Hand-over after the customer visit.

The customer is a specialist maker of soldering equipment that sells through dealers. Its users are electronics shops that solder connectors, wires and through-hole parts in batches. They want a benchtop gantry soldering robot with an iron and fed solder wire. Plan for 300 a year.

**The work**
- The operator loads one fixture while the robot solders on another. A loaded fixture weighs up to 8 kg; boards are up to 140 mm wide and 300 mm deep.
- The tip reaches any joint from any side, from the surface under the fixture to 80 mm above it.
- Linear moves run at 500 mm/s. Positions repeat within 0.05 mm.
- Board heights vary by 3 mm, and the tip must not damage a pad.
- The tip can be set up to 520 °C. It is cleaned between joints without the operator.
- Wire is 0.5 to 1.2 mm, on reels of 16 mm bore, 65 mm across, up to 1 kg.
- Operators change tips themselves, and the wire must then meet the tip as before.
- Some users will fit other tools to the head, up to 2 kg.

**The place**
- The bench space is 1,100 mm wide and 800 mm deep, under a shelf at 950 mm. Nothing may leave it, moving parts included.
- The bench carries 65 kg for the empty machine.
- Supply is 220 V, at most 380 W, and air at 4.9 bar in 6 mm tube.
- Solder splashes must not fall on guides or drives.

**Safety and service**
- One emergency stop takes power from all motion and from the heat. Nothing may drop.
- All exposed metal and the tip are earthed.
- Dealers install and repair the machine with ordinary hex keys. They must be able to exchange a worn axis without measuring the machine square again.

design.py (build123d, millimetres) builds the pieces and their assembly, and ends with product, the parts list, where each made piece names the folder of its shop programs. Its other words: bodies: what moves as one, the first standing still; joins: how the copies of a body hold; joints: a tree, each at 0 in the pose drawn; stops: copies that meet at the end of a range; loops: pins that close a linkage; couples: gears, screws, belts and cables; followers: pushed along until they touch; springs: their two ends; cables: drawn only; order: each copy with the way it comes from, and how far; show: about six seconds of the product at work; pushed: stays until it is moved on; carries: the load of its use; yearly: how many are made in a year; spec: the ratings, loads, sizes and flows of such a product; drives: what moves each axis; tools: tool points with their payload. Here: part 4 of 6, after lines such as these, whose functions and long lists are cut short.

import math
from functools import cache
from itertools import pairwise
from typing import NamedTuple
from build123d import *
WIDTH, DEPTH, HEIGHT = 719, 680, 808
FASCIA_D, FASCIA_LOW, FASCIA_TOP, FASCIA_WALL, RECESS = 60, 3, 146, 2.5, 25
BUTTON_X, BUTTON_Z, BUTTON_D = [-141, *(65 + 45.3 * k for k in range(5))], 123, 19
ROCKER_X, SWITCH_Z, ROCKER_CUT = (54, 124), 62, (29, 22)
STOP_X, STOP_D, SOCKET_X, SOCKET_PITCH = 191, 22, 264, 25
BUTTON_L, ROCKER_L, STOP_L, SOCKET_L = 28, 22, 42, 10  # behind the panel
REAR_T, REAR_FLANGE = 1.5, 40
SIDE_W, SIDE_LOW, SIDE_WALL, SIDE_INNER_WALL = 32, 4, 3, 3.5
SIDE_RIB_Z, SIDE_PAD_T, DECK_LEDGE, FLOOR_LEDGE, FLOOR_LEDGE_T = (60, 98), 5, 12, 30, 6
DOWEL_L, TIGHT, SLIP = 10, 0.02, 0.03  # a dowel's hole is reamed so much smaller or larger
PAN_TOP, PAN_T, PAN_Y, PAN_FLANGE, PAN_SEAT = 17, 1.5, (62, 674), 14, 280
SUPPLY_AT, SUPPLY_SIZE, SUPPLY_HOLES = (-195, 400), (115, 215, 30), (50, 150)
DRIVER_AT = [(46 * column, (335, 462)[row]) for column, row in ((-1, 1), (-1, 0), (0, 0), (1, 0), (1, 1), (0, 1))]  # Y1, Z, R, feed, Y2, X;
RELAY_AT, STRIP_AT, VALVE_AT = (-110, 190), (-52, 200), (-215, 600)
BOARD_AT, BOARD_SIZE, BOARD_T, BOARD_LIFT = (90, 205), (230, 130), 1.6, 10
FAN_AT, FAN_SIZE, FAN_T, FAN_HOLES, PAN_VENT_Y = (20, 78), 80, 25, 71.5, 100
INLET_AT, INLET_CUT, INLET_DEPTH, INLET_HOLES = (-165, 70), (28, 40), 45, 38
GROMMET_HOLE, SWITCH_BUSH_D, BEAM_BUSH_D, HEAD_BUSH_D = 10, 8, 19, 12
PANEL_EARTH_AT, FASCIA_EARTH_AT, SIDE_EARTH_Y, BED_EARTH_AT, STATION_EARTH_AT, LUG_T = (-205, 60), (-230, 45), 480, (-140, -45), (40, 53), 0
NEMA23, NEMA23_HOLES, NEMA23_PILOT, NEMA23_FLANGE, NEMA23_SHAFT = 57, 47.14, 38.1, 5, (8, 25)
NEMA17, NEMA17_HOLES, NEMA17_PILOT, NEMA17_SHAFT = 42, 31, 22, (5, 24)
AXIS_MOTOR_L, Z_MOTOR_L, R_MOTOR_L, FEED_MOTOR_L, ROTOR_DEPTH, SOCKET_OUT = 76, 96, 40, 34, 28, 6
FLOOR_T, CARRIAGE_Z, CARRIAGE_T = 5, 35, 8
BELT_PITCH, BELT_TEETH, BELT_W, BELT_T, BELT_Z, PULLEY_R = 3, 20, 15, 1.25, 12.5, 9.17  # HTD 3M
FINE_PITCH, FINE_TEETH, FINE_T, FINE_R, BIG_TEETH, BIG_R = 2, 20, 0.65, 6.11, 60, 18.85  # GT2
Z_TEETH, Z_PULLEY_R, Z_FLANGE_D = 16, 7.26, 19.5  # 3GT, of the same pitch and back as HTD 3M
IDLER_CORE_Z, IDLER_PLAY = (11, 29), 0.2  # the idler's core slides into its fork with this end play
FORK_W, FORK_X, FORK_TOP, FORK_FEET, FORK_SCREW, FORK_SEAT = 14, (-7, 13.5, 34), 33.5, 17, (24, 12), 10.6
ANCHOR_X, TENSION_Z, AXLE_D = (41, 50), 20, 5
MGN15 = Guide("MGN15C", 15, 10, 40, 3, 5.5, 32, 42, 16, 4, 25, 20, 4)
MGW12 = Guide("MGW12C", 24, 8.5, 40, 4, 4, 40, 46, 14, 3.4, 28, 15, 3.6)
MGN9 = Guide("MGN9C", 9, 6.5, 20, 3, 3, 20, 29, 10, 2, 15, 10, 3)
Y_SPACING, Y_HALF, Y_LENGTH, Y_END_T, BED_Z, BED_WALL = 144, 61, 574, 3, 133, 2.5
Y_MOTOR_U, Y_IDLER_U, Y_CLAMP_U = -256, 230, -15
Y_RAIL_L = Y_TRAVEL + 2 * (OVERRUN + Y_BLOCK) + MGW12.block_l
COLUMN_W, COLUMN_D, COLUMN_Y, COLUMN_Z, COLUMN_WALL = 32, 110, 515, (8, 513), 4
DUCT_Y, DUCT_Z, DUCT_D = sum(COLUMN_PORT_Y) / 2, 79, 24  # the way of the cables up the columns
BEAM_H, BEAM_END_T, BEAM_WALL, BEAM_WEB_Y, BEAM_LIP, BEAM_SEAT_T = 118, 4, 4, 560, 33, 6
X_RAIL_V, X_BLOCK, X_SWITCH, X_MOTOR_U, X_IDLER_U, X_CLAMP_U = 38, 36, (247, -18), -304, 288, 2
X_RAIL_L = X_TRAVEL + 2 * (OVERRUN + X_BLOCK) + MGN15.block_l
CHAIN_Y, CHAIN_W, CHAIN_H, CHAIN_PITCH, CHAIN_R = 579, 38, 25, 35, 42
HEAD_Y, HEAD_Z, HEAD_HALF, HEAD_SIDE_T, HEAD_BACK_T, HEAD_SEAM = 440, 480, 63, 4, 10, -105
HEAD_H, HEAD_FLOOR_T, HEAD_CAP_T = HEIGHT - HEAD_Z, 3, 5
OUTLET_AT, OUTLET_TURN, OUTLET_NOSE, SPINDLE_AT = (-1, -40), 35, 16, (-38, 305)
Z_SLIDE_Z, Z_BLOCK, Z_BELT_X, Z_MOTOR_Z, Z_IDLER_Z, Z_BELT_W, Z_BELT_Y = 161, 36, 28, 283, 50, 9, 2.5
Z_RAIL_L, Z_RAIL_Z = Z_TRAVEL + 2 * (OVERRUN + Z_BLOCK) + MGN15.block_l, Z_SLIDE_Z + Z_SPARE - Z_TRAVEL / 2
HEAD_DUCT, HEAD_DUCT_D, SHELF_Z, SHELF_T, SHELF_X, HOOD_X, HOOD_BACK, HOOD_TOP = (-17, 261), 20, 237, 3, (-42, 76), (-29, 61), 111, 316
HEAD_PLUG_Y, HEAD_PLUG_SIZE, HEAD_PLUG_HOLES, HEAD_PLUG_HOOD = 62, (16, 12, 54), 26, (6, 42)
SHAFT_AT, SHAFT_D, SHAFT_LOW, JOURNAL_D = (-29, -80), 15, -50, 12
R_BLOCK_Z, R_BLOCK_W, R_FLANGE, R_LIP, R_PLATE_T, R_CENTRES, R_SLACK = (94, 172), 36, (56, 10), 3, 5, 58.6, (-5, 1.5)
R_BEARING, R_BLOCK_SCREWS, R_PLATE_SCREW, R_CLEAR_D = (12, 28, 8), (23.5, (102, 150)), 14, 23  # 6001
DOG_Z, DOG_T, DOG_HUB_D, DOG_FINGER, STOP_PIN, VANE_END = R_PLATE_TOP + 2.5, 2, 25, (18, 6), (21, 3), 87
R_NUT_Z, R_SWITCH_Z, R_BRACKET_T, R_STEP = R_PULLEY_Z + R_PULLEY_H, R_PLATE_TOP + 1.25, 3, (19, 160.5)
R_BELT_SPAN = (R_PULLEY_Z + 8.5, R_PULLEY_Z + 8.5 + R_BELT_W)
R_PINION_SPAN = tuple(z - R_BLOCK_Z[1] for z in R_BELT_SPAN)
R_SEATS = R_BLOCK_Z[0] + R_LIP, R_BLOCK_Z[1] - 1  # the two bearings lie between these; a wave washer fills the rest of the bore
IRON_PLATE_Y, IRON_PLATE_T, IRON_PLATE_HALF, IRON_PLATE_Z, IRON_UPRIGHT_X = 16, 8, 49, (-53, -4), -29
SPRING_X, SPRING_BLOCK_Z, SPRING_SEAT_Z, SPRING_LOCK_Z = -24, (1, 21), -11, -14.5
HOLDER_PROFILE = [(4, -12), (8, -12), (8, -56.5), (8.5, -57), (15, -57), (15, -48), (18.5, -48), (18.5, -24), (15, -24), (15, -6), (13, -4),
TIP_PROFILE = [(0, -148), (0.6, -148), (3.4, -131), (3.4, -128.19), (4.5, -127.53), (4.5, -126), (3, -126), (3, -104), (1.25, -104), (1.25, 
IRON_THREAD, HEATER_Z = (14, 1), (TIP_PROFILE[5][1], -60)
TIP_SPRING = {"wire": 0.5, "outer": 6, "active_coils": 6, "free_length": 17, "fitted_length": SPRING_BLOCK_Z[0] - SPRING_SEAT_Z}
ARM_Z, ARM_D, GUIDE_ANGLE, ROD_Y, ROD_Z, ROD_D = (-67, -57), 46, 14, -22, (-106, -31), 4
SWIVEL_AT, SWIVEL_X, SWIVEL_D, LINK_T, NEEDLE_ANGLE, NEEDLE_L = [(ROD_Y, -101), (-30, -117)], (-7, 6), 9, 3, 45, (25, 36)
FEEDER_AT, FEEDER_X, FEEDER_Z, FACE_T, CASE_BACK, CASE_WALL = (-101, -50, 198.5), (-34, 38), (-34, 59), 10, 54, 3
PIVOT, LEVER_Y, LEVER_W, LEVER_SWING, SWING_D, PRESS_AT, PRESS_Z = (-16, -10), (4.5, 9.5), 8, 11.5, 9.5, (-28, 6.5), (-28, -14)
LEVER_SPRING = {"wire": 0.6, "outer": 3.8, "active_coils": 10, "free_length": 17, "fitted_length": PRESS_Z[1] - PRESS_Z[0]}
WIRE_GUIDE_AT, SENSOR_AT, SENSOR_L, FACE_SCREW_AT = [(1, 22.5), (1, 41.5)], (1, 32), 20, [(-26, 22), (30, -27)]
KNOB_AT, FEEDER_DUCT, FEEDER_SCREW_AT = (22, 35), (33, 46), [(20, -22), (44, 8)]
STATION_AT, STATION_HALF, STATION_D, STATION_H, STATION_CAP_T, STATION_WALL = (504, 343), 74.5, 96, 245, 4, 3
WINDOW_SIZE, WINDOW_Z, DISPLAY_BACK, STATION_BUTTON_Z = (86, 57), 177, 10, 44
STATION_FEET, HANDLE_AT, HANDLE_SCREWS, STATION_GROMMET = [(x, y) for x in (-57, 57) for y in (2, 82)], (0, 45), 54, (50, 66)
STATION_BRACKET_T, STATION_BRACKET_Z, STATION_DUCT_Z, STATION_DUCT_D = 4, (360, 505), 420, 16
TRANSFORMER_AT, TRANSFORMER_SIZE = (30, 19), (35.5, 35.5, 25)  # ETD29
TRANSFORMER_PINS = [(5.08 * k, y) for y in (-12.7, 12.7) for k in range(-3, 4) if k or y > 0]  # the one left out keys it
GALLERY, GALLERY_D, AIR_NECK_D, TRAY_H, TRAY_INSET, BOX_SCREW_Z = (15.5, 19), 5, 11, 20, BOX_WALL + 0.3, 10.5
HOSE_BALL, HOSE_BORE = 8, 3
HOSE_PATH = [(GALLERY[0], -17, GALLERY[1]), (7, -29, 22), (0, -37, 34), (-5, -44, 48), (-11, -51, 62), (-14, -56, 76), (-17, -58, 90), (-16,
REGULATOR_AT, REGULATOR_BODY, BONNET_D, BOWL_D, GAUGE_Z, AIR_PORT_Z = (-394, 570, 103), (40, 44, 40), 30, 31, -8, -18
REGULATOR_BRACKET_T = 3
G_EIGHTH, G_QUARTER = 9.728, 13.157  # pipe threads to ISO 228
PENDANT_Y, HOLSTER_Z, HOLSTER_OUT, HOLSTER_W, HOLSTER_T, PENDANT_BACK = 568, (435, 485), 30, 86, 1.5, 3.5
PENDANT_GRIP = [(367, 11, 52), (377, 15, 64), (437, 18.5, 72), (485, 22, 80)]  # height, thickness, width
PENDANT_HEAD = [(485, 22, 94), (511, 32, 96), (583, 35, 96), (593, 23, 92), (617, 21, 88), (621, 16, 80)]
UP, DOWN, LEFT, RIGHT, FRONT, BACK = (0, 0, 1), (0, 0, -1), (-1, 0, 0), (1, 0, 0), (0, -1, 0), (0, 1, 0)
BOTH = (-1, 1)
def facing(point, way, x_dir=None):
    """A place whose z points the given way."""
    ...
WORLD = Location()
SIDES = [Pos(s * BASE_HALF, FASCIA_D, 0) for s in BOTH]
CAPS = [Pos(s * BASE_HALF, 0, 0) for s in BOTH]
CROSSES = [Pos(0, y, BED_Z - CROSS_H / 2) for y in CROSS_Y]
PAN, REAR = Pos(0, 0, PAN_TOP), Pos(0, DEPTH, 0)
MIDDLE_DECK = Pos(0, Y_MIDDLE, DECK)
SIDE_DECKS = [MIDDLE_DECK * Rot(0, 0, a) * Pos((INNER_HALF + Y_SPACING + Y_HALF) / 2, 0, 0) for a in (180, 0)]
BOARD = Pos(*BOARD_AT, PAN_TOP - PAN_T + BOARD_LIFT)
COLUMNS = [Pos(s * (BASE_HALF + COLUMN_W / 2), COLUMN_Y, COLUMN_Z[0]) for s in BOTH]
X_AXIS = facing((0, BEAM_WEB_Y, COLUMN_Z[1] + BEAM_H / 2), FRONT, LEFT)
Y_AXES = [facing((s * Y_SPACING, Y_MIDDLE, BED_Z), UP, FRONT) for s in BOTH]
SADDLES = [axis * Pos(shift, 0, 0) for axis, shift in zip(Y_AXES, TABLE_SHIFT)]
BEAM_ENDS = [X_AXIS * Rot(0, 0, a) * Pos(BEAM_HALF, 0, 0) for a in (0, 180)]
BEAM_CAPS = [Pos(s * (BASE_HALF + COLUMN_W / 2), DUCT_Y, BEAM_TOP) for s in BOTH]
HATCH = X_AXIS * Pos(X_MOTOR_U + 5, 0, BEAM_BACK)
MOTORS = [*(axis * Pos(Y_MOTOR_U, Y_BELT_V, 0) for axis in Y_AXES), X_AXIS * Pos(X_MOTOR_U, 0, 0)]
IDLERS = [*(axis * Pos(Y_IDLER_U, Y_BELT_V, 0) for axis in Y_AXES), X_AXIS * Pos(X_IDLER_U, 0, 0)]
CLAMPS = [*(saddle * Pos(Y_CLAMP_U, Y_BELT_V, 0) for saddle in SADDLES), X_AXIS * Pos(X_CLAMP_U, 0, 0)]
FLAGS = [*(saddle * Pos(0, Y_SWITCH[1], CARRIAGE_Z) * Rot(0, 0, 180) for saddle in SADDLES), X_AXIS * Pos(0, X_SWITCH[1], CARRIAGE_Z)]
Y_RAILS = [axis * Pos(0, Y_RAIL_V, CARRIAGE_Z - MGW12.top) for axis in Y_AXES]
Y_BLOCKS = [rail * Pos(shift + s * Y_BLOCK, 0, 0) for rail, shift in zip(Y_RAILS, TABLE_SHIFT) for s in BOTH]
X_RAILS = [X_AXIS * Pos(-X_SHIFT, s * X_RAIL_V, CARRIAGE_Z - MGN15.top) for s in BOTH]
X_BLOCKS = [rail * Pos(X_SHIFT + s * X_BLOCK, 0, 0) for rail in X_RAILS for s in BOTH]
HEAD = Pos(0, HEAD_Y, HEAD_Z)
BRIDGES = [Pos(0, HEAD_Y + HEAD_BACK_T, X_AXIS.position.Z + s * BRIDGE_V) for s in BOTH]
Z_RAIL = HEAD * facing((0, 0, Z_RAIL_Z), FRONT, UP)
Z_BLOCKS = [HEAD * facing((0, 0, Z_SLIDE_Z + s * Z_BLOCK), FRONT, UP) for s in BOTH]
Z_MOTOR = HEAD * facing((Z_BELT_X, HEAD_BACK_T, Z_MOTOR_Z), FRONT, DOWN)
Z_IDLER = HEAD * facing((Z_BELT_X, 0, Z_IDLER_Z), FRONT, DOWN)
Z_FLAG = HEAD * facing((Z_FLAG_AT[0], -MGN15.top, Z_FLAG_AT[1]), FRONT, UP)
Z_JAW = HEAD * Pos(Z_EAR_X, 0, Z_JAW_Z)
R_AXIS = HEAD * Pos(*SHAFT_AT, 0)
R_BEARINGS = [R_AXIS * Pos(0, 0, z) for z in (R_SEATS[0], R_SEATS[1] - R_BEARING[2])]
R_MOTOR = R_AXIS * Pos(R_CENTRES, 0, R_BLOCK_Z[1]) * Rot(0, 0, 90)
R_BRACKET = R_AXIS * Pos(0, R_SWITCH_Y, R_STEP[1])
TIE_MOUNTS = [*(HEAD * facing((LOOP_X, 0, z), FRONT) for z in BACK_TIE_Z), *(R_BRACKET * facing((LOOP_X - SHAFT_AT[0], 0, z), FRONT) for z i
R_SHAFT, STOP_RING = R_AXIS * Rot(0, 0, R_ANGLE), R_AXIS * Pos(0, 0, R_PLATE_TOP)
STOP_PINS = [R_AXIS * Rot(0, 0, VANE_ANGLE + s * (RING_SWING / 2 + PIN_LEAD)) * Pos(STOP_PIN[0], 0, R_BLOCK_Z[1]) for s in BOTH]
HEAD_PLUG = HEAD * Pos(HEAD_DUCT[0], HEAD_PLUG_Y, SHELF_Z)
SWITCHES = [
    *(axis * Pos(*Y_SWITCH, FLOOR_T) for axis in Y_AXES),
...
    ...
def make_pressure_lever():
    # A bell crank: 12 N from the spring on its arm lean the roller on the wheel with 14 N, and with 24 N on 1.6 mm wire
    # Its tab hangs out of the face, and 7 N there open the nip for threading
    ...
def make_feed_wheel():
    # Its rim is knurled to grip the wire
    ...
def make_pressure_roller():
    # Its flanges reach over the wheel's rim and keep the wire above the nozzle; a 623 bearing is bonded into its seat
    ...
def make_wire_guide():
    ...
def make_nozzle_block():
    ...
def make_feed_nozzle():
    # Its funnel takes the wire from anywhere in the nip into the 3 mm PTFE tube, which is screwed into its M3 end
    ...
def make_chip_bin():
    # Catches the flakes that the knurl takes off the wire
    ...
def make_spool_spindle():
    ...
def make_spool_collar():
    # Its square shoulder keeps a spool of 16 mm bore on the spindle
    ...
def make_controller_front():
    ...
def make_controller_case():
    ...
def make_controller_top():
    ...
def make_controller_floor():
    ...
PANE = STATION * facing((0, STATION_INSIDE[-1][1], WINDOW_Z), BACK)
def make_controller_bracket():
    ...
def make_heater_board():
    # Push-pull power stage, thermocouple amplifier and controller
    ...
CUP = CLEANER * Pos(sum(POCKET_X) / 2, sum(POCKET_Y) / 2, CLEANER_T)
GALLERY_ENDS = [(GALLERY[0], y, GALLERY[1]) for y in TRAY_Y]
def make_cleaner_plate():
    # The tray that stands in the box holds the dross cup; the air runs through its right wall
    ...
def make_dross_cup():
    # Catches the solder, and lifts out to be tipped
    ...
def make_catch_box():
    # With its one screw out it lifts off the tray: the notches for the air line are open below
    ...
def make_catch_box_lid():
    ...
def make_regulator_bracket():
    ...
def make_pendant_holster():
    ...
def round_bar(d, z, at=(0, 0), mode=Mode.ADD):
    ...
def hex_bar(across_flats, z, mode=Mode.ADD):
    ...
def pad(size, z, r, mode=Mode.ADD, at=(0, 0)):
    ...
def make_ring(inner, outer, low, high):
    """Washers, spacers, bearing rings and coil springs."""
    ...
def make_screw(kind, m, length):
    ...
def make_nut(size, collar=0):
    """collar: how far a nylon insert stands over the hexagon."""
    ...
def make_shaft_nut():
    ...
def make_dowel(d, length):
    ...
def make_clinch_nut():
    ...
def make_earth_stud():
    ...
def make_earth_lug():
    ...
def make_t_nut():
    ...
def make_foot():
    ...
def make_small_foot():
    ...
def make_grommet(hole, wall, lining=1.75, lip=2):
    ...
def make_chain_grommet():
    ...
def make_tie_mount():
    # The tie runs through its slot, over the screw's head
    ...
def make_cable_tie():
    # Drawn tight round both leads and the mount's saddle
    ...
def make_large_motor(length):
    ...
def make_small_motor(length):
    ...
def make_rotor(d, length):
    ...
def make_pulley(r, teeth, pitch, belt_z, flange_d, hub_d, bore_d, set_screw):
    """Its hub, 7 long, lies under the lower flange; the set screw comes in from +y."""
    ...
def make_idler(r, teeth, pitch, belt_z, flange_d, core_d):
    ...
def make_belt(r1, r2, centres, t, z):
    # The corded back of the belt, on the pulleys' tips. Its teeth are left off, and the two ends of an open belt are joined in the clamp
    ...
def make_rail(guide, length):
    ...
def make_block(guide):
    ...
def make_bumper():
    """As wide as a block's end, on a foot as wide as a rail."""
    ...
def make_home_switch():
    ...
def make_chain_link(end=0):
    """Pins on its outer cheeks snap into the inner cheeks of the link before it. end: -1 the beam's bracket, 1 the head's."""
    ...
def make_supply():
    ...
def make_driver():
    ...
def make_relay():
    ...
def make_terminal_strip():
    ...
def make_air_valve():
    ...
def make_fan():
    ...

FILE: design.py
def make_mains_inlet():
    with BuildPart() as inlet:
        pad((INLET_HOLES + 8, INLET_CUT[1] + 4), (0, 3), 3)
        pad((INLET_CUT[0] - 0.5, INLET_CUT[1] - 0.5), (-INLET_DEPTH, 0), 2)
        window((0, -6, 3), UP, (24.5, 16.5), 3, 17)
        boss([(-7, -8, -14), (7, -8, -14), (0, -4, -14)], UP, 3, 14)
        window((0, 12, 3), UP, (22, 8), 1, 1)
        bore([(x, 0, 3) for x in about(INLET_HOLES)], UP, 3.4, 3)
    return inlet.part


@cache
def make_button():
    r = BUTTON_D / 2
    return spun([(0, -BUTTON_L), (7, -BUTTON_L), (7, -16), (r, -16), (r, 0), (11, 0), (11, 0.8), (9.8, 2), (8, 2), (8, 1), (7.3, 1), (7.3, 2), (0, 2.2)])

@cache
def make_rocker_housing():
    width, height = ROCKER_CUT
    with BuildPart() as housing:
        pad((32, 26), (0, 2.5), 1)
        pad((width - 0.3, height - 0.3), (-ROCKER_L, 0), 2.1)
        for s in BOTH:
            barb = outline([(s * (width / 2 - 1), -FASCIA_WALL), (s * (width / 2 + 0.5), -FASCIA_WALL), (s * (width / 2 - 1), -10)])
            extrude(Plane.XZ * barb, 4, both=True)
        slab(about(23), about(18), (-4, 2.5), CUT)
    return housing.part


@cache
def make_rocker_paddle():
    with BuildPart() as paddle:
        extrude(Plane.XZ * outline([(-11.3, -4), (11.3, -4), (11.3, 3), (0, 3.3), (-11.3, 6.5)]), 8.8, both=True)
    return paddle.part


def make_stop_switch():
    r = STOP_D / 2
    return spun([(0, -STOP_L), (r - 0.5, -STOP_L), (r - 0.5, -14), (r, -14), (r, 0), (14.5, 0), (14.5, 5), (13, 7), (9, 7), (9, 18), (0, 18)])


def make_stop_mushroom():
    with BuildPart() as cap:
        turned([(0, 18), (15.5, 18), (15.5, 29), (0, 30.5)])
        fillet(cap.edges().filter_by(GeomType.CIRCLE).sort_by(Axis.Z)[-1], 2.5)
    return cap.part


def make_serial_socket():
    with BuildPart() as socket:
        pad((31, 12.5), (0, 1), 1.5)
        pad((19, 10.4), (-SOCKET_L, 0), 3)
        with BuildSketch(Plane.XY.offset(1)) as shell:
            Trapezoid(17.5, 8, 80, rotation=180)
            fillet(shell.vertices(), 2)
        extrude(amount=6)
        bore([(2.77 * (k - n / 2), y, 7) for n, y in ((4, 1.42), (3, -1.42)) for k in range(n + 1)], UP, 1.2, 5)
        bore([(x, 0, 1) for x in about(SOCKET_PITCH)], UP, 3.2, 1)
    return socket.part


@cache
def make_lead_connector():
    with BuildPart() as connector:
        turned([(0, -14), (6, -14), (6, 0), (10, 0), (10, 2.5), (7, 3.5), (7, 9), (5.5, 10.5), (0, 10.5)])
        boss([(0, 0, 6)], LEFT, 7.5, OUTLET_NOSE)
    return connector.part


def make_display():
    with BuildPart() as display:
        pad((WINDOW_SIZE[0] + 16, WINDOW_SIZE[1] + 16), (0, 2), 3)
        pad((WINDOW_SIZE[0] + 12, WINDOW_SIZE[1] + 12), (2, DISPLAY_BACK), 1)
    return display.part


def make_transformer():
    width, depth, height = TRANSFORMER_SIZE
    with BuildPart() as transformer:
        slab(about(width), about(depth), (0, 5))
        slab(about(30), about(32), about(10, 14))
        boss([(0, 10, 14)], FRONT, 2 * (height - 14), 20)
        boss([(*pin, 0) for pin in TRANSFORMER_PINS], DOWN, 1, BOARD_T + 1.5)
    return transformer.part


def make_head_socket():
    width, depth, height = HEAD_PLUG_SIZE
    with BuildPart() as socket:
        slab(about(width), about(depth), (0, height))
        slab(about(width), (-HEAD_PLUG_HOLES - 4, 0), (0, 3))
        bore([(0, y, 3) for y in (-HEAD_PLUG_HOLES, -HEAD_PLUG_HOLES / 2)], UP, CLEARANCE[3], 3)
    return socket.part


def make_head_plug():
    (width, _, height), (face, tail) = HEAD_PLUG_SIZE, HEAD_PLUG_HOOD
    with BuildPart() as plug:
        extrude(Plane.YZ * outline([(face, 1), (tail, 1), (tail, 24), (face + 10, height), (face, height)]), width / 2, both=True)
    return plug.part


def make_strap_handle():
    with BuildPart() as handle:
        extrude(Plane.XZ * bent([(-34, 0), (-20, 0), (-16, 3.5), (16, 3.5), (20, 0), (34, 0)], 2, 2), 7, both=True)
        for x in about(HANDLE_SCREWS):
            slab(about(13, x + math.copysign(1.5, x)), about(17), (0, 4))
            round_bar(CLEARANCE[4], (0, 4), (x, 0), CUT)
    return handle.part


def make_regulator_body():
    width, depth, height = REGULATOR_BODY
    with BuildPart() as body:
        pad((width, depth), (-height, 0), 5)
        round_bar(BONNET_D, (0, 12))
        bore([(0, 0, 12)], UP, 24, 10)
        boss([(-width / 2, 0, GAUGE_Z)], LEFT, 14, 3)
        bore([(-width / 2 - 3, 0, GAUGE_Z)], LEFT, G_EIGHTH, 8)
        bore([(0, 0, -height)], DOWN, BOWL_D - 1, 6)
        for s, way in zip(BOTH, (FRONT, BACK)):
            slab(about(24), (0, s * (depth / 2 + 2)), about(24, AIR_PORT_Z))
            bore([(0, s * (depth / 2 + 2), AIR_PORT_Z)], way, G_QUARTER, 10)
    return body.part


def make_regulator_bonnet():
    r = BONNET_D / 2
    with BuildPart() as bonnet:
        turned([(0, 4), (12, 4), (12, 12), (r - 0.2, 12), (r - 0.2, 20), (13, 24), (13, 31), (14.5, 31), (14, 66), (12.5, 68), (0, 68)])
        with Locations((0, 0, 52)), PolarLocations(14.8, 12):
            Cylinder(1.3, 34, mode=CUT)
    return bonnet.part


def make_regulator_bowl():
    top = -REGULATOR_BODY[2]
    return spun([(13, top + 5), (BOWL_D / 2 - 0.5, top + 5), (BOWL_D / 2 - 0.5, top), (BOWL_D / 2, top), (BOWL_D / 2, top - 36), (13, top - 44), (6, top - 49), (6, top - 56), (3.5, top - 60), (0, top - 60), (0, top - 47), (5, top - 47), (11.5, top - 42.5), (13, top - 35.5)])


def make_gauge_case():
    return spun([(0, -11), (G_EIGHTH / 2, -11), (G_EIGHTH / 2, -5), (6.5, -5), (6.5, 0), (18, 0), (20.2, 2), (20.2, 14), (19.5, 14), (19.5, 20), (0, 20)])


def make_gauge_bezel():
    return spun([(0, 20), (19.5, 20), (19.5, 14), (20.5, 14), (20.5, 22), (19, 23.5), (17.5, 23.5), (17.5, 22.5), (0, 22.5)])


@cache
def make_air_elbow():
    with BuildPart() as elbow:
        turned([(0, -8), (G_QUARTER / 2, -8), (G_QUARTER / 2, 0), (7.5, 0), (7.5, 4), (6, 4), (6, 15), (4.5, 17), (0, 17)])
        boss([(0, 0, 10.5)], FRONT, 10, 11)
        bore([(0, -11, 10.5)], FRONT, 6, 12)
        round_bar(5, (-8, 11), mode=CUT)
    return elbow.part


def make_air_fitting():
    return spun([(2.5, -7), (4, -7), (4, 0), (AIR_NECK_D / 2, 0), (AIR_NECK_D / 2, 13), (5, 14), (5, 16), (3, 16), (3, 3), (2.5, 3)])


def make_air_hose():
    path = [Vector(p) for p in HOSE_PATH]
    with BuildPart() as hose:
        boss(GALLERY_ENDS[:1], BACK, 8, 7)
        boss(GALLERY_ENDS[:1], FRONT, AIR_NECK_D, TRAY_INSET - path[0].Y)
        for a, b in pairwise(path):
            length, ball = (b - a).length, HOSE_BALL + 1.5 * (a is path[0])
            neck = 2.8 if b is path[-1] else 4.5
            bead = spun([(0, -ball), (0.5 * ball, -0.87 * ball), (0.87 * ball, -0.5 * ball), (ball, 0), (0.95 * ball, 0.35 * ball), (neck, length - 3), (neck, length), (0, length)])
            with Locations(Plane(a, z_dir=b - a)):
                add(bead)
        for a, b in pairwise([Vector(GALLERY_ENDS[0]) + (0, 7, 0), *path]):
            with Locations(Plane(b, z_dir=b - a)):
                bore([(0, 0, 0)], UP, HOSE_BORE, (b - a).length)
        with Locations(*path[:-1]):
            Sphere(HOSE_BORE - 0.5, mode=CUT)
    return hose.part


def make_pendant():
    with BuildPart() as pendant:
        for sections in (PENDANT_GRIP, PENDANT_HEAD):
            faces = []
            for z, thickness, width in sections:
                with BuildSketch(Plane.XY.offset(z - HOLSTER_Z[0])) as section:
                    strip((PENDANT_BACK, PENDANT_BACK + thickness), about(width), 5)
                faces.append(section.sketch)
            loft(faces, ruled=True)
        face, screen_z = PENDANT_BACK + PENDANT_HEAD[2][1], (PENDANT_HEAD[1][0] + PENDANT_HEAD[2][0]) / 2 - HOLSTER_Z[0]
        window((face, 0, screen_z + 12), RIGHT, (72, 38), 2, 2.5)
        with Locations(facing((face - 3, 0, screen_z - 22), RIGHT)), GridLocations(14, 11, 5, 2):
            Box(10, 7, 3)
        for z in range(-30, 31, 10):
            for s in BOTH:
                slab((PENDANT_BACK + 12, face - 7), about(1.6, s * PENDANT_HEAD[1][2] / 2), about(1.2, screen_z + z), CUT)
    return pendant.part


# ---------------------------------------------------------------- Bought pieces of the iron and the feeder
def make_shoulder_screw():
    top = SPRING_BLOCK_Z[1] - SPRING_SEAT_Z
    with BuildPart() as screw:
        turned([(0, -5), (1.5, -5), (1.5, 0), (2, 0), (2, top), (3.5, top), (3.5, top + 3), (0, top + 3)])
        hex_bar(2, (top + 1.3, top + 3), CUT)
    return screw.part


def make_tip():
    # Its shank, which stands in the heater's coil
    return spun(TIP_PROFILE)


def make_heater():
    # Plug; earthed and flanged tube; the coil round the tip's shank, in a ferrite screen; and the thermocouple, sprung against the floor of the tip's bore
    (nose, top), shank, floor = HEATER_Z, TIP_PROFILE[7], TIP_PROFILE[-1][1]
    coil = [(1.2, shank[1] + 0.5), (shank[0] + 0.05, shank[1] + 0.5), (shank[0] + 0.05, nose), (4.5, nose)]
    return spun([(0, floor), (1.2, floor), *coil, (4.5, -84), (6.35, -84), (6.35, -83), (4.95, -83), (4.95, top), (0, top)])


def make_needle():
    # Its shoulder seats on the swivel: it is drawn out for a change of tip or wire, and goes back to the same aim
    (top, nose), seat = NEEDLE_L, SWIVEL_D / 2
    return spun([(0.5, -nose), (1.2, -nose), (1.2, -16), (2, -14), (2, seat), (3, seat), (3, top), (1.5, top), (1.5, top - 8), (0.5, top - 10)])


def make_cover_knob():
    return spun([(0, -6), (1.5, -6), (1.5, 0), (4, 0), (4, 4), (2.2, 11), (0, 11.5)])


def make_wire_sensor():
    return spun([(0, -SENSOR_L), (4, -SENSOR_L), (4, -FACE_T), (3, -FACE_T), (3, 1.5), (0, 1.5)])


# ---------------------------------------------------------------- Assembly
BELT_SPAN, Z_BELT_SPAN = (BELT_Z, BELT_Z + BELT_W), (Z_BELT_Y, Z_BELT_Y + Z_BELT_W)
Z_PULLEY_SPAN = tuple(z + HEAD_BACK_T for z in Z_BELT_SPAN)
EARTHS = {**{name: place for name, (place, *_) in STUDS.items()}, **dict(zip(("left side", "right side", "left bed", "right bed"), SIDE_EARTHS + BED_EARTHS))}
AIR_INLET, REGULATOR_NUT = CLEANER * facing(GALLERY_ENDS[1], BACK), (REGULATOR_BRACKET_T, REGULATOR_BRACKET_T + 8)


def make_spring(spring):
    return make_ring(spring["outer"] - 2 * spring["wire"], spring["outer"], 0, spring["fitted_length"])


if __name__ == "__main__":
    assembly = Compound(children=[
        SIDES[0] * make_base_side_left(),  # Left base side-1
        SIDES[1] * make_base_side_right(),  # Right base side-1
        *[place * make_cross_member() for place in CROSSES],  # Cross member
        WORLD * make_fascia(),  # Fascia-1
        CAPS[0] * make_fascia_cap_left(),  # Left fascia cap-1
        CAPS[1] * make_fascia_cap_right(),  # Right fascia cap-1
        PAN * make_floor_pan(),  # Floor pan-1
        REAR * make_rear_panel(),  # Rear panel-1
        MIDDLE_DECK * make_middle_deck(),  # Middle deck-1
        *[place * make_side_deck() for place in SIDE_DECKS],  # Side deck
        *[Pos(x, y, 0) * make_foot() for x, y, _ in FOOT_SCREWS.points()],  # Foot
        *[place * make_t_nut() for place in T_NUTS],  # T-nut
        *[place * Pos(0, 0, -6.5) * make_dowel(4, DOWEL_L) for place in CROSS_DOWELS + BEAM_DOWELS],  # Frame dowel
        *[place * Pos(0, 0, -5) * make_dowel(4, DOWEL_L) for place in BED_DOWELS],  # Bed dowel
        *[place * Pos(0, 0, -SIDE_PAD_T) * make_dowel(5, DOWEL_L) for place in COLUMN_DOWELS],  # Column dowel
        BOARD * make_motion_board(),  # Motion board-1
        *[place * Pos(0, 0, -BOARD_T - BOARD_LIFT) * make_ring(3, CLINCH[3][0], 0, BOARD_LIFT) for place in BOARD_SCREWS.places + HEATER_BOARD_SCREWS.places],  # Standoff
        *[place * facing((0, 0, -3 - PAN_T), DOWN) * make_clinch_nut() for place in GEAR_SCREWS.places + INLET_SCREWS.places],  # Clinch nut
        PAN * Pos(*SUPPLY_AT) * make_supply(),  # Power supply-1
        *[PAN * Pos(*at) * make_driver() for at in DRIVER_AT],  # Stepper driver
        PAN * Pos(*RELAY_AT) * make_relay(),  # Stop relay-1
        PAN * Pos(*STRIP_AT) * make_terminal_strip(),  # Terminal strip-1
        PAN * Pos(*VALVE_AT) * make_air_valve(),  # Air valve-1
        *[place * Pos(0, 0, -wall) * make_earth_stud() for place, wall, _ in STUDS.values()],  # Earth stud
        *[place * make_earth_lug() for place in EARTHS.values()],  # Earth lug
        *[place * Pos(0, 0, LUG_T) * make_nut("M4", 1.8) for place, *_ in STUDS.values()],  # Earth nut
        *[place * make_grommet(DUCT_D, SIDE_W + COLUMN_WALL, 1.2) for place in DUCTS],  # Duct sleeve
        FAN * make_fan(),  # Fan-1
        *[FAN * Pos(p) * make_nut("M4", 1.8) for p in grid(FAN_HOLES, FAN_HOLES, FAN_T)],  # Fan nut
        INLET * make_mains_inlet(),  # Mains inlet-1
        *[REAR_GROMMETS[name] * make_grommet(GROMMET_HOLE, REAR_T) for name in ("air in", "air out")],  # Rear grommet
        PENDANT_SOCKET * make_lead_connector(),  # Pendant connector-1
        *[place * make_grommet(SWITCH_BUSH_D, FLOOR_T) for place in SWITCH_BUSHES],  # Switch grommet
        *[place * make_grommet(BEAM_BUSH_D, BEAM_WALL, 1, 0.9) for place in BEAM_BUSHES],  # Beam grommet
        CHAIN_BUSH * make_chain_grommet(),  # Chain grommet-1
        HEAD_DUCT_BUSH * make_grommet(HEAD_DUCT_D, HEAD_BACK_T, 1, 0.9),  # Head grommet-1
        HEAD_BUSH * make_grommet(HEAD_BUSH_D, HEAD_SIDE_T, 1.5),  # Feeder grommet-1
        *[place * make_button() for place in BUTTONS],  # Push button
        *[place * make_ring(BUTTON_D, 24, -FASCIA_WALL - 3, -FASCIA_WALL) for place in BUTTONS],  # Button nut
        *[place * make_rocker_housing() for place in ROCKERS],  # Rocker switch
        *[place * make_rocker_paddle() for place in ROCKERS],  # Rocker paddle
        STOP * make_stop_switch(),  # Stop switch-1
        STOP * make_stop_mushroom(),  # Stop mushroom-1
        STOP * make_ring(STOP_D, 29, -FASCIA_WALL - 6, -FASCIA_WALL),  # Stop nut-1
        SOCKET * make_serial_socket(),  # Serial socket-1
        *[SOCKET * facing((x, 0, -FASCIA_WALL), DOWN, BACK) * make_nut("M3") for x in about(SOCKET_PITCH)],  # Socket nut

        *[place * make_large_motor(AXIS_MOTOR_L) for place in MOTORS],  # Axis motor
        *[place * make_rotor(*NEMA23_SHAFT) for place in MOTORS],  # Axis rotor
        *[place * make_pulley(PULLEY_R, BELT_TEETH, BELT_PITCH, BELT_SPAN, 23, 18, NEMA23_SHAFT[0], 4) for place in MOTORS],  # Axis pulley
        *[place * make_idler(PULLEY_R, BELT_TEETH, BELT_PITCH, BELT_SPAN, 23, 10) for place in IDLERS],  # Axis idler
        *[place * make_ring(AXLE_D, 10, *IDLER_CORE_Z) for place in IDLERS],  # Axis idler core
        *[place * Pos(0, 0, FORK_TOP - 28) * make_dowel(AXLE_D, 28) for place in IDLERS],  # Idler axle
        *[place * make_idler_fork() for place in IDLERS],  # Idler fork
        *[place * make_fork_anchor() for place in IDLERS],  # Fork anchor
        *[place * make_belt(PULLEY_R, PULLEY_R, Y_IDLER_U - Y_MOTOR_U, BELT_T, BELT_SPAN) for place in MOTORS[:2]],  # Y belt
        MOTORS[2] * make_belt(PULLEY_R, PULLEY_R, X_IDLER_U - X_MOTOR_U, BELT_T, BELT_SPAN),  # X belt-1
        *[place * make_belt_clamp() for place in CLAMPS],  # Belt clamp
        *[place * make_belt_jaw() for place in CLAMPS],  # Belt jaw
        *[place * make_home_flag() for place in FLAGS],  # Home flag
        *[place * make_home_switch() for place in SWITCHES],  # Home switch
        *[place * make_bumper() for place in BUMPERS],  # Bumper

        *[place * make_y_bed() for place in Y_AXES],  # Y bed
        *[place * make_y_lid() for place in Y_AXES],  # Y lid
        *[place * Rot(0, 0, a) * Pos(Y_LENGTH / 2, 0, 0) * make_y_end_plate() for place in Y_AXES for a in (180, 0)],  # Y end plate
        *[place * make_rail(MGW12, Y_RAIL_L) for place in Y_RAILS],  # Y rail
        *[place * make_block(MGW12) for place in Y_BLOCKS],  # Y block
        *[place * make_saddle() for place in SADDLES],  # Saddle
        *[place * make_table() for place in SADDLES],  # Table

        COLUMNS[0] * make_column_left(),  # Left column-1
        COLUMNS[1] * make_column_right(),  # Right column-1
        X_AXIS * make_beam(),  # Beam-1
        X_AXIS * make_beam_cover(),  # Beam cover-1
        *[place * make_beam_end_plate() for place in BEAM_ENDS],  # Beam end plate
        *[place * make_cover_block() for place in BEAM_ENDS],  # Cover block
        *[place * make_beam_cap() for place in BEAM_CAPS],  # Beam cap
        HATCH * make_motor_hatch(),  # Motor hatch-1
        WORLD * make_chain_strip(),  # Chain strip-1
        *[place * make_rail(MGN15, X_RAIL_L) for place in X_RAILS],  # X rail
        *[place * make_block(MGN15) for place in X_BLOCKS],  # X block
        X_AXIS * make_x_carriage(),  # X carriage-1
        *[place * make_head_bridge() for place in BRIDGES],  # Head bridge
        LINKS[0] * make_chain_link(-1),  # Fixed chain end-1
        *[place * make_chain_link() for place in LINKS[1:-1]],  # Chain link
        LINKS[-1] * make_chain_link(1),  # Moving chain end-1

        HEAD * make_head_back(),  # Head back-1
        HEAD * make_head_side_left(),  # Left head side-1
        HEAD * make_head_side_right(),  # Right head side-1
        HEAD * make_head_cover(),  # Head cover-1
        HEAD * make_head_top_cap(),  # Head top cap-1
        HEAD * make_head_bottom_cap(),  # Head bottom cap-1
        HEAD * make_chain_shelf(),  # Chain shelf-1
        HEAD * make_motor_hood(),  # Motor hood-1
        OUTLET * make_lead_connector(),  # Lead connector-1
        *[place * Pos(0, 0, -wall - 6) * make_nut("M12x1") for place, wall in ((OUTLET, HEAD_CAP_T), (PENDANT_SOCKET, REAR_T))],  # Thin nut
        HEAD_PLUG * make_head_socket(),  # Head socket-1
        HEAD_PLUG * make_head_plug(),  # Head plug-1
        Z_RAIL * make_rail(MGN15, Z_RAIL_L),  # Z rail-1
        *[place * make_block(MGN15) for place in Z_BLOCKS],  # Z block
        Z_MOTOR * make_large_motor(Z_MOTOR_L),  # Z motor-1
        Z_MOTOR * make_rotor(*NEMA23_SHAFT),  # Z rotor-1
        Z_MOTOR * make_pulley(Z_PULLEY_R, Z_TEETH, BELT_PITCH, Z_PULLEY_SPAN, Z_FLANGE_D, 18, NEMA23_SHAFT[0], 4),  # Z pulley-1
        Z_IDLER * make_idler(Z_PULLEY_R, Z_TEETH, BELT_PITCH, Z_BELT_SPAN, Z_FLANGE_D, 10),  # Z idler-1
        Z_IDLER * make_ring(AXLE_D, 10, 1, Z_BELT_SPAN[1] + 1.5),  # Z idler core-1
        *[Z_IDLER * Pos(0, 0, z) * make_ring(5.3, 10, 0, 1) for z in (0, -HEAD_BACK_T - 1)],  # Idler washer
        Z_IDLER * facing((0, 0, -HEAD_BACK_T - 1), DOWN) * make_nut("M5"),  # Idler nut-1
        Z_MOTOR * make_belt(Z_PULLEY_R, Z_PULLEY_R, Z_MOTOR_Z - Z_IDLER_Z, BELT_T, Z_PULLEY_SPAN),  # Z belt-1
        HEAD * make_z_slide(),  # Z slide-1
        Z_JAW * make_z_belt_jaw(),  # Z belt jaw-1
        Z_JAW * make_z_belt_strap(),  # Z belt strap-1
        Z_FLAG * make_z_flag(),  # Z flag-1

        R_AXIS * make_r_block(),  # R block-1

        R_AXIS * make_r_plate(),  # R plate-1
        *[place * make_ring(17.6, R_BEARING[1], 0, R_BEARING[2]) for place in R_BEARINGS],  # Shaft bearing outer ring
        *[place * make_ring(R_BEARING[0], 17.1, 0, R_BEARING[2]) for place in R_BEARINGS],  # Shaft bearing inner ring
        R_AXIS * make_ring(R_CLEAR_D, R_BEARING[1] - 0.5, R_SEATS[1], R_BLOCK_Z[1]),  # Bearing wave washer-1
        R_SHAFT * make_tool_shaft(),  # Tool shaft-1
        R_AXIS * make_shaft_sleeve(),  # Shaft sleeve-1
        R_AXIS * make_shaft_collar(),  # Shaft collar-1
        R_SHAFT * make_pulley(BIG_R, BIG_TEETH, FINE_PITCH, R_BELT_SPAN, 41, 24, JOURNAL_D, 4),  # R wheel-1
        R_SHAFT * make_stop_dog(),  # Stop dog-1
        STOP_RING * make_stop_ring(),  # Stop ring-1
        *[place * make_dowel(STOP_PIN[1], 8) for place in STOP_PINS],  # Stop pin
        R_AXIS * Pos(0, 0, R_NUT_Z) * make_shaft_nut(),  # Shaft nut-1
        R_BRACKET * make_switch_bracket(),  # Switch bracket-1
        *[place * make_tie_mount() for place in TIE_MOUNTS],  # Tie mount
        *[place * make_cable_tie() for place in TIE_MOUNTS],  # Cable tie
        R_MOTOR * make_small_motor(R_MOTOR_L),  # R motor-1
        R_MOTOR * make_rotor(*NEMA17_SHAFT),  # R rotor-1
        R_MOTOR * make_pulley(FINE_R, FINE_TEETH, FINE_PITCH, R_PINION_SPAN, 16, 16, NEMA17_SHAFT[0], 3),  # R pinion-1
        R_AXIS * make_belt(BIG_R, FINE_R, R_CENTRES, FINE_T, R_BELT_SPAN),  # R belt-1

        TOOL * make_shaft_clamp(),  # Shaft clamp-1
        TOOL_KEY * make_dowel(3, 12),  # Tool key-1
        TOOL * make_iron_plate(),  # Iron plate-1
        TOOL * make_spring_block(),  # Spring block-1
        *[place * make_rail(MGN9, IRON_PLATE_Z[1] - IRON_PLATE_Z[0]) for place in IRON_RAILS],  # Iron rail
        *[place * make_block(MGN9) for place in IRON_BLOCKS],  # Iron block
        TOOL * make_iron_slider(),  # Iron slider-1
        SPRING_PIN * make_spring(TIP_SPRING),  # Tip spring-1
        SPRING_PIN * make_shoulder_screw(),  # Shoulder screw-1
        IRON * make_iron_holder(),  # Iron holder-1
        IRON * Pos(0, 0, HOLDER_PROFILE[-1][1]) * make_grommet(8, 8, 1.5, 1.5),  # Iron cord grip-1
        IRON * make_iron_handle(),  # Iron handle-1
        IRON * make_heater(),  # Heater-1
        IRON * make_tip(),  # Tip-1
        IRON * make_tip_sleeve(),  # Tip sleeve-1
        IRON * make_sleeve_nut(),  # Sleeve nut-1
        GUIDE * make_guide_arm(),  # Guide arm-1
        GUIDE * Pos(0, ROD_Y, 0) * make_drop_rod(),  # Drop rod-1
        *[place * make_swivel() for place in SWIVELS],  # Swivel
        GUIDE * make_swivel_link(),  # Swivel link-1
        NEEDLE * make_needle(),  # Wire needle-1

        FEEDER * make_feeder_case(),  # Feeder case-1
        FEEDER * make_feeder_face(),  # Feeder face-1
        FEEDER * make_feeder_cover(),  # Feeder cover-1
        FEEDER * make_upper_flank(),  # Upper flank-1
        FEEDER * make_lower_flank(),  # Lower flank-1
        FEEDER * Pos(*KNOB_AT, FEEDER_Z[1] + 1) * make_cover_knob(),  # Cover knob-1
        FEED_MOTOR * make_small_motor(FEED_MOTOR_L),  # Feed motor-1
        FEED_MOTOR * Rot(0, 0, 180) * make_rotor(*NEMA17_SHAFT),  # Feed rotor-1
        WHEEL * make_feed_wheel(),  # Feed wheel-1
        FEEDER * make_pressure_lever(),  # Pressure lever-1
        FEEDER * facing((PIVOT[0], 0, PIVOT[1]), BACK) * make_dowel(3, FACE_T),  # Lever pivot-1
        PRESS * make_spring(LEVER_SPRING),  # Lever spring-1
        ROLLER * make_pressure_roller(),  # Pressure roller-1
        ROLLER * Pos(0, 0, 2) * make_ring(5.7, 10, 0, 4),  # Roller bearing outer ring-1
        ROLLER * Pos(0, 0, 2) * make_ring(3, 5.2, 0, 4),  # Roller bearing inner ring-1
        ROLLER * make_ring(3.2, 5, -LEVER_Y[0], 2),  # Roller spacer-1
        *[place * make_wire_guide() for place in WIRE_GUIDES],  # Wire guide
        SENSOR * make_wire_sensor(),  # Wire sensor-1
        FEEDER * make_nozzle_block(),  # Nozzle block-1
        NOZZLE * make_feed_nozzle(),  # Feed nozzle-1
        FEEDER * make_chip_bin(),  # Chip bin-1
        SPINDLE * make_spool_spindle(),  # Spool spindle-1
        SPINDLE * make_spool_collar(),  # Spool collar-1

        STATION * make_controller_front(),  # Controller front-1
        STATION * make_controller_case(),  # Controller case-1
        STATION * make_controller_top(),  # Controller top-1
        STATION * make_controller_floor(),  # Controller floor-1
        STATION_BRACKET * make_controller_bracket(),  # Controller bracket-1
        HEATER_BOARD * make_heater_board(),  # Heater board-1
        TRANSFORMER * make_transformer(),  # Transformer-1
        PANE * make_display(),  # Display-1
        STATION * Pos(*HANDLE_AT, STATION_H) * make_strap_handle(),  # Strap handle-1
        STATION * Pos(*STATION_GROMMET, STATION_H) * make_grommet(GROMMET_HOLE, STATION_CAP_T, 2.5),  # Lead grommet-1
        facing((-WIDTH / 2 - STATION_BRACKET_T - STATION_WALL, DUCT_Y, STATION_DUCT_Z), LEFT) * make_grommet(STATION_DUCT_D, STATION_WALL + STATION_BRACKET_T + COLUMN_WALL),  # Controller grommet-1
        *[STATION * Pos(*at) * make_small_foot() for at in STATION_FEET],  # Controller foot

        CLEANER * make_cleaner_plate(),  # Cleaner plate-1
        CUP * make_dross_cup(),  # Dross cup-1
        CLEANER * make_catch_box(),  # Catch box-1
        CLEANER * make_catch_box_lid(),  # Catch box lid-1
        CLEANER * make_air_hose(),  # Jointed air nozzle-1
        AIR_INLET * make_air_fitting(),  # Air fitting-1
        REGULATOR * make_regulator_bracket(),  # Regulator bracket-1
        REGULATOR * make_regulator_body(),  # Regulator body-1
        REGULATOR * make_regulator_bonnet(),  # Regulator bonnet-1
        REGULATOR * make_regulator_bowl(),  # Regulator bowl-1
        REGULATOR * make_ring(BONNET_D, 37, *REGULATOR_NUT),  # Regulator nut-1
        GAUGE * make_gauge_case(),  # Gauge case-1
        GAUGE * make_gauge_bezel(),  # Gauge bezel-1
        *[place * make_air_elbow() for place in ELBOWS],  # Air elbow
        HOLSTER * make_pendant_holster(),  # Pendant holster-1
        HOLSTER * make_pendant(),  # Teach pendant-1

        *[place * make_screw("Button", 3, 5) for place in Screws.all("Button", 3, 5)],  # Button screw M3x5
        *[place * make_screw("Button", 3, 6) for place in Screws.all("Button", 3, 6)],  # Button screw M3x6
        *[place * make_screw("Button", 3, 8) for place in Screws.all("Button", 3, 8)],  # Button screw M3x8
        *[place * make_screw("Button", 3, 10) for place in Screws.all("Button", 3, 10)],  # Button screw M3x10
        *[place * make_screw("Button", 3, 12) for place in Screws.all("Button", 3, 12)],  # Button screw M3x12
        *[place * make_screw("Button", 4, 6) for place in Screws.all("Button", 4, 6)],  # Button screw M4x6
        *[place * make_screw("Button", 4, 8) for place in Screws.all("Button", 4, 8)],  # Button screw M4x8
        *[place * make_screw("Button", 4, 10) for place in Screws.all("Button", 4, 10)],  # Button screw M4x10
        *[place * make_screw("Button", 4, 12) for place in Screws.all("Button", 4, 12)],  # Button screw M4x12
        *[place * make_screw("Button", 4, 35) for place in Screws.all("Button", 4, 35)],  # Button screw M4x35
        *[place * make_screw("Cap", 3, 6) for place in Screws.all("Cap", 3, 6)],  # Cap screw M3x6
        *[place * make_screw("Cap", 3, 8) for place in Screws.all("Cap", 3, 8)],  # Cap screw M3x8
        *[place * make_screw("Cap", 3, 10) for place in Screws.all("Cap", 3, 10)],  # Cap screw M3x10
        *[place * make_screw("Cap", 3, 12) for place in Screws.all("Cap", 3, 12)],  # Cap screw M3x12
        *[place * make_screw("Cap", 3, 14) for place in Screws.all("Cap", 3, 14)],  # Cap screw M3x14
        *[place * make_screw("Cap", 3, 16) for place in Screws.all("Cap", 3, 16)],  # Cap screw M3x16
        *[place * make_screw("Cap", 4, 10) for place in Screws.all("Cap", 4, 10)],  # Cap screw M4x10
        *[place * make_screw("Cap", 4, 12) for place in Screws.all("Cap", 4, 12)],  # Cap screw M4x12
        *[place * make_screw("Cap", 4, 16) for place in Screws.all("Cap", 4, 16)],  # Cap screw M4x16
        *[place * make_screw("Cap", 4, 20) for place in Screws.all("Cap", 4, 20)],  # Cap screw M4x20
        *[place * make_screw("Cap", 4, 25) for place in Screws.all("Cap", 4, 25)],  # Cap screw M4x25
        *[place * make_screw("Cap", 5, 16) for place in Screws.all("Cap", 5, 16)],  # Cap screw M5x16
        *[place * make_screw("Cap", 5, 20) for place in Screws.all("Cap", 5, 20)],  # Cap screw M5x20
        *[place * make_screw("Cap", 5, 30) for place in Screws.all("Cap", 5, 30)],  # Cap screw M5x30
        *[place * make_screw("Cap", 6, 12) for place in Screws.all("Cap", 6, 12)],  # Cap screw M6x12
        *[place * make_screw("Cap", 6, 20) for place in Screws.all("Cap", 6, 20)],  # Cap screw M6x20
        *[place * make_screw("Flat", 3, 6) for place in Screws.all("Flat", 3, 6)],  # Flat screw M3x6
        *[place * make_screw("Flat", 3, 8) for place in Screws.all("Flat", 3, 8)],  # Flat screw M3x8
        *[place * make_screw("Flat", 3, 10) for place in Screws.all("Flat", 3, 10)],  # Flat screw M3x10
        *[place * make_screw("Flat", 3, 12) for place in Screws.all("Flat", 3, 12)],  # Flat screw M3x12
        *[place * make_screw("Flat", 3, 16) for place in Screws.all("Flat", 3, 16)],  # Flat screw M3x16
        *[place * make_screw("Flat", 4, 10) for place in Screws.all("Flat", 4, 10)],  # Flat screw M4x10
        *[place * make_screw("Flat", 4, 12) for place in Screws.all("Flat", 4, 12)],  # Flat screw M4x12
        *[place * make_screw("Flat", 5, 16) for place in Screws.all("Flat", 5, 16)],  # Flat screw M5x16
        *[place * make_screw("Flat", 5, 20) for place in Screws.all("Flat", 5, 20)],  # Flat screw M5x20
        *[place * make_screw("Flat", 6, 14) for place in Screws.all("Flat", 6, 14)],  # Flat screw M6x14
        *[place * make_screw("Set", 3, 3) for place in Screws.all("Set", 3, 3)],  # Set screw M3x3
        *[place * make_screw("Set", 3, 4) for place in Screws.all("Set", 3, 4)],  # Set screw M3x4
        *[place * make_screw("Set", 3, 5) for place in Screws.all("Set", 3, 5)],  # Set screw M3x5
        *[place * make_screw("Set", 4, 5) for place in Screws.all("Set", 4, 5)],  # Set screw M4x5
        *[place * make_screw("Set", 4, 6) for place in Screws.all("Set", 4, 6)],  # Set screw M4x6
        *[place * make_screw("Set", 4, 10) for place in Screws.all("Set", 4, 10)],  # Set screw M4x10
        *[place * make_screw("Set", 4, 12) for place in Screws.all("Set", 4, 12)],  # Set screw M4x12
        *[place * make_screw("Set", 5, 6) for place in Screws.all("Set", 5, 6)],  # Set screw M5x6
    ])


# ---------------------------------------------------------------- Pieces
BLUE, SILVER, WHITE, BLACK = "#17b2e6 anodised aluminium", "aluminium", "#e4e7e2 paint", "black plastic"
EXTRUDED, PLATE, SHEET = "aluminium 6063-T6", "aluminium 6061-T6", "aluminium 5052-H32"
MADE = [
    (EXTRUDED, BLUE, ["Fascia", "Left column", "Right column", "Beam", "Head cover", "Controller front"]),
    (EXTRUDED, SILVER, ["Left base side", "Right base side", "Cross member", "Y bed", "Y lid", "Controller case"]),
    (EXTRUDED, WHITE, ["Catch box"]),
    (SHEET, BLUE, ["Left fascia cap", "Right fascia cap", "Beam cover", "Beam end plate", "Beam cap", "Motor hatch", "Head top cap", "Head bottom cap", "Controller top", "Controller floor", "Controller bracket"]),
    (SHEET, SILVER, ["Middle deck", "Side deck", "Y end plate", "Left head side", "Right head side", "Motor hood", "Feeder cover", "Upper flank", "Lower flank"]),
    (SHEET, "#1d2026 anodised aluminium", ["Chain strip"]),
    (PLATE, BLUE, ["Shaft clamp", "Iron plate", "Spring block", "Iron slider", "Iron holder", "Guide arm"]),
    (PLATE, SILVER, [
        "Idler fork", "Fork anchor", "Belt clamp", "Belt jaw", "Saddle", "Table", "Cover block", "X carriage", "Head bridge", "Head back", "Z slide", "Z belt jaw", "Z belt strap",
        "R block", "R plate", "Feeder case", "Feeder face", "Pressure lever", "Nozzle block", "Feed nozzle", "Spool spindle", "Spool collar", "Cleaner plate",
    ]),
    (SHEET, WHITE, ["Catch box lid"]),
    ("steel DC01", "#17b2e6 paint", ["Rear panel"]),
    ("galvanised steel DX51D", "zinc steel", ["Floor pan", "Home flag", "Z flag", "Stop dog", "Chain shelf", "Switch bracket", "Regulator bracket"]),
    ("hardened shaft steel", "steel", ["Tool shaft"]),
    ("stainless steel 303", "stainless steel", ["Shaft sleeve", "Shaft collar", "Iron handle", "Tip sleeve", "Drop rod", "Swivel", "Pressure roller"]),
    ("stainless steel 304", "stainless steel", ["Swivel link", "Pendant holster", "Tip spring", "Dross cup"]),
    ("spring steel", "steel", ["Lever spring"]),
    ("free-cutting steel 11SMnPb30", "blackened steel", ["Sleeve nut"]),
    ("brass C360", "brass", ["Feed wheel"]),
    ("acetal (POM)", "white plastic", ["Wire guide"]),
    ("acetal (POM)", BLACK, ["Stop ring"]),
    ("PA12", "white plastic", ["Chip bin"]),
    ("FR4", "green plastic", ["Motion board", "Heater board"]),
]


def thread(male, d, start, end, pitch=None):
    return {"male": male, "d": d, "pitch": pitch or PITCH[d], "from": start, "to": end}


def axial(male, d, z, pitch=None):
    return [thread(male, d, (0, 0, z[0]), (0, 0, z[1]), pitch)]


def sockets(d, points, depth):
    return [thread(False, d, (x, y, z), (x, y, z + depth)) for x, y, z in points]


def bought(name, material, finish, grams=None, threads=None):
    return {"bought": name, "material": material, "finish": finish, **({"grams": grams} if grams else {}), **({"threads": threads} if threads else {})}


def motor(kind, name, grams, threads=None):
    return {f"{kind} motor": bought(name, "steel C45", "black paint", grams, threads), f"{kind} rotor": bought(name, "steel C45", "steel")}


def guide_set(kind, guide, length, grams):
    name, holes = f"miniature linear guide {guide.name}, rail {length:g} long", sockets(3, grid(guide.along, guide.across, guide.top), -guide.thread)
    return {f"{kind} rail": bought(name, "bearing steel 100Cr6", "steel"), f"{kind} block": bought(name, "bearing steel 100Cr6", "steel", grams, holes)}


def pulley(name, m, hub_d, bore_d, span):
    return bought(name, PLATE, SILVER, threads=[thread(False, m, (0, hub_d / 2, span[0] - 5), (0, bore_d / 2, span[0] - 5))])


SMALL_MOTOR_HOLES = sockets(3, grid(NEMA17_HOLES, NEMA17_HOLES, 0), -4.5)
AIR_UNIT, AIR_GAUGE = "air filter-regulator G1/4, 10 bar", "pressure gauge 40 mm, G1/8, 10 bar"
CHAIN = f"cable chain 21 x 30, pitch {CHAIN_PITCH}, R{CHAIN_R}, with end brackets"
ROCKER, STOP_SWITCH = "rocker switch KCD4, two poles, 250 V 16 A", "emergency stop switch 22 mm, two NC contacts, 250 V 5 A"
IDLER, FINE_IDLER = "toothed idler HTD 3M 20 teeth on two ball bearings", "toothed idler 3GT 16 teeth on two ball bearings"
HEAD_CONNECTOR = "D-sub connector, 25 poles of 5 A, with foot, hood and latches"
BOUGHT = {
    **motor("Axis", "stepper motor NEMA 23, 1.8 N m, 24 V 3 A", 1050),
    **motor("Z", "stepper motor NEMA 23, 1.2 N m, 24 V 2.8 A, with 24 V power-off brake of 1 N m", 1050),
    **motor("R", "stepper motor NEMA 17, 0.4 N m, 24 V 1.5 A", 270, SMALL_MOTOR_HOLES),
    **motor("Feed", "stepper motor NEMA 17, 0.3 N m, 24 V 1.2 A", 220, SMALL_MOTOR_HOLES),
    **guide_set("Y", MGW12, Y_RAIL_L, 71), **guide_set("X", MGN15, X_RAIL_L, 59), **guide_set("Z", MGN15, Z_RAIL_L, 59),
    **guide_set("Iron", MGN9, IRON_PLATE_Z[1] - IRON_PLATE_Z[0], 16),
    "Axis pulley": pulley("toothed pulley HTD 3M 20 teeth, bore 8", 4, 18, NEMA23_SHAFT[0], BELT_SPAN),
    "Z pulley": pulley("toothed pulley 3GT 16 teeth, bore 8", 4, 18, NEMA23_SHAFT[0], Z_PULLEY_SPAN),
    "R pinion": pulley("toothed pulley GT2 20 teeth, bore 5", 3, 16, NEMA17_SHAFT[0], R_PINION_SPAN),
    "R wheel": pulley("toothed pulley GT2 60 teeth, bore 12", 4, 24, JOURNAL_D, R_BELT_SPAN),
    "Axis idler": bought(IDLER, PLATE, SILVER), "Axis idler core": bought(IDLER, "steel C45", "steel"),
    "Z idler": bought(FINE_IDLER, PLATE, SILVER), "Z idler core": bought(FINE_IDLER, "steel C45", "steel"),
    "Y belt": bought("open toothed belt HTD 3M x 15, steel cord, 1032 long", "TPU", "black rubber"),
    "X belt": bought("open toothed belt HTD 3M x 15, steel cord, 1244 long", "TPU", "black rubber"),
    "Z belt": bought("open toothed belt 3GT x 9, glass cord, 514 long, 180 N working tension", "rubber CR", "black rubber"),
    "R belt": bought("closed toothed belt GT2 x 6, 200 long", "rubber CR", "black rubber"),
    "Bumper": bought("polyurethane rail-end buffer 12 x 30 x 15.5 on a steel foot", "TPU", "#d9a520 plastic"),
    "Home switch": bought("slotted optical switch 24 V, NPN", "PC", BLACK, 4),
    **{name: bought(CHAIN, "PA6-GF30", "#1d2026 plastic") for name in ("Fixed chain end", "Chain link", "Moving chain end")},
    **{f"{name} bearing {ring} ring": {"bought": f"BEARING {size}"} for name, size in (("Shaft", 6001), ("Roller", 623)) for ring in ("inner", "outer")},
    **{name: {"bought": size} for name, size in (
        ("Idler axle", "ISO2338 5x28"), ("Lever pivot", "ISO2338 3x10"), ("Stop pin", "ISO2338 3x8"), ("Tool key", "ISO2338 3x12"), ("Frame dowel", "ISO2338 4x10"), ("Bed dowel", "ISO2338 4x10"), ("Column dowel", "ISO2338 5x10"),
        ("Idler washer", "ISO7089 M5"), ("Idler nut", "ISO4032 M5"), ("Thin nut", "ISO4035 M12x1"), ("Standoff", "STANDOFF M3x10"),
        ("Clinch nut", "CLINCH M3"), ("Earth stud", "STUD M4x12"), ("Earth nut", "ISO10511 M4"), ("Fan nut", "ISO10511 M4"), ("Socket nut", "ISO4032 M3"), ("Controller foot", "FOOT 18x10"),
    )},
    **{s.piece: {"bought": s.standard} for s in Screws.patterns},
    "T-nut": bought("T-slot nut M6 with a spring ball", "steel C45", "zinc steel", threads=axial(False, 6, (-1, -7.5))),
    "Shaft nut": bought("self-locking bearing nut GUK M12x1", "steel C45", "zinc steel", threads=axial(False, JOURNAL_D, (0, 7.6), 1)),
    "Bearing wave washer": bought("wave washer 23 x 27.5 for a 6001 bearing, 2.5 free, 100 N at 1", "spring steel", "steel"),
    "Foot": bought("machine foot 28 x 15.5 with a steel seat", "rubber NBR", "black rubber"),
    "Earth lug": bought("serrated ring terminal M4", "copper", "zinc steel"),
    "Power supply": bought("enclosed power supply 220 V to 24 V 14.6 A 350 W", SHEET, SILVER, 760, sockets(4, grid(*SUPPLY_HOLES, 0), 5)),
    "Stepper driver": bought("stepper driver 24 V 4.2 A, microstepping, with a ready output", PLATE, "black paint", 230),
    "Stop relay": bought("power relay, 24 V coil, 30 A", "PBT-GF30", BLACK, 70),
    "Terminal strip": bought("terminal strip, 11 two-pole ways, 25 A, with a blade fuse in each outgoing way", "PA6", BLACK, 90),
    "Air valve": bought("solenoid valve 2/2, 24 V 3 W, 8 bar, with 6 mm fittings", PLATE, SILVER, 80),
    "Fan": bought("fan 80 x 25, 24 V 2 W", "PBT-GF30", BLACK, 75),
    "Mains inlet": bought("IEC C14 mains inlet with filter and 4 A fuse, 250 V", "PA6", BLACK, 60),
    "Rear grommet": bought("grommet 10 x 1.5", "rubber NBR", "black rubber"),
    "Switch grommet": bought("grommet 8 x 5", "rubber NBR", "black rubber"),
    "Beam grommet": bought("thin-walled grommet 19 x 4", "rubber NBR", "black rubber"),
    "Feeder grommet": bought("grommet 12 x 4", "rubber NBR", "black rubber"),
    "Head grommet": bought("thin-walled grommet 20 x 10", "rubber NBR", "black rubber"),
    "Chain grommet": bought("oblong grommet 24 x 18 x 4", "rubber NBR", "black rubber"),
    "Tie mount": bought("screw-on cable tie mount 13 x 8, for M3", "PA6", "white plastic"),
    "Cable tie": bought("cable tie 2.5 x 100, cut flush", "PA6", "white plastic"),
    "Pendant connector": bought("panel socket M12 with its angled cord plug, A-coded, 4 poles, 24 V 4 A", "brass C360", "chrome", 22, axial(True, 12, (0, -14), 1)),
    "Head socket": bought(HEAD_CONNECTOR, "PBT-GF30", BLACK, 20), "Head plug": bought(HEAD_CONNECTOR, "PBT-GF30", BLACK, 25),
    "Iron cord grip": bought("strain-relief grommet 8 x 8 for 5 mm cord", "silicone", "black rubber"),
    "Duct sleeve": bought("cable sleeve grommet 24 x 36", "rubber NBR", "black rubber"),
    "Controller grommet": bought("grommet 16 x 11", "rubber NBR", "black rubber"),
    "Lead grommet": bought("strain-relief grommet 10 x 4 for 5 mm cord", "rubber NBR", "black rubber"),
    "Push button": bought("metal push button 19 mm, 24 V 2 A", "stainless steel 304", "stainless steel", 22, axial(True, BUTTON_D, (0, -16), 1)),
    "Button nut": bought("panel nut M19x1", "brass C360", "chrome", threads=axial(False, BUTTON_D, (-FASCIA_WALL, -FASCIA_WALL - 3), 1)),
    "Rocker switch": bought(ROCKER, "PA6", BLACK, 12), "Rocker paddle": bought(ROCKER, "PC", "#b3202c plastic"),
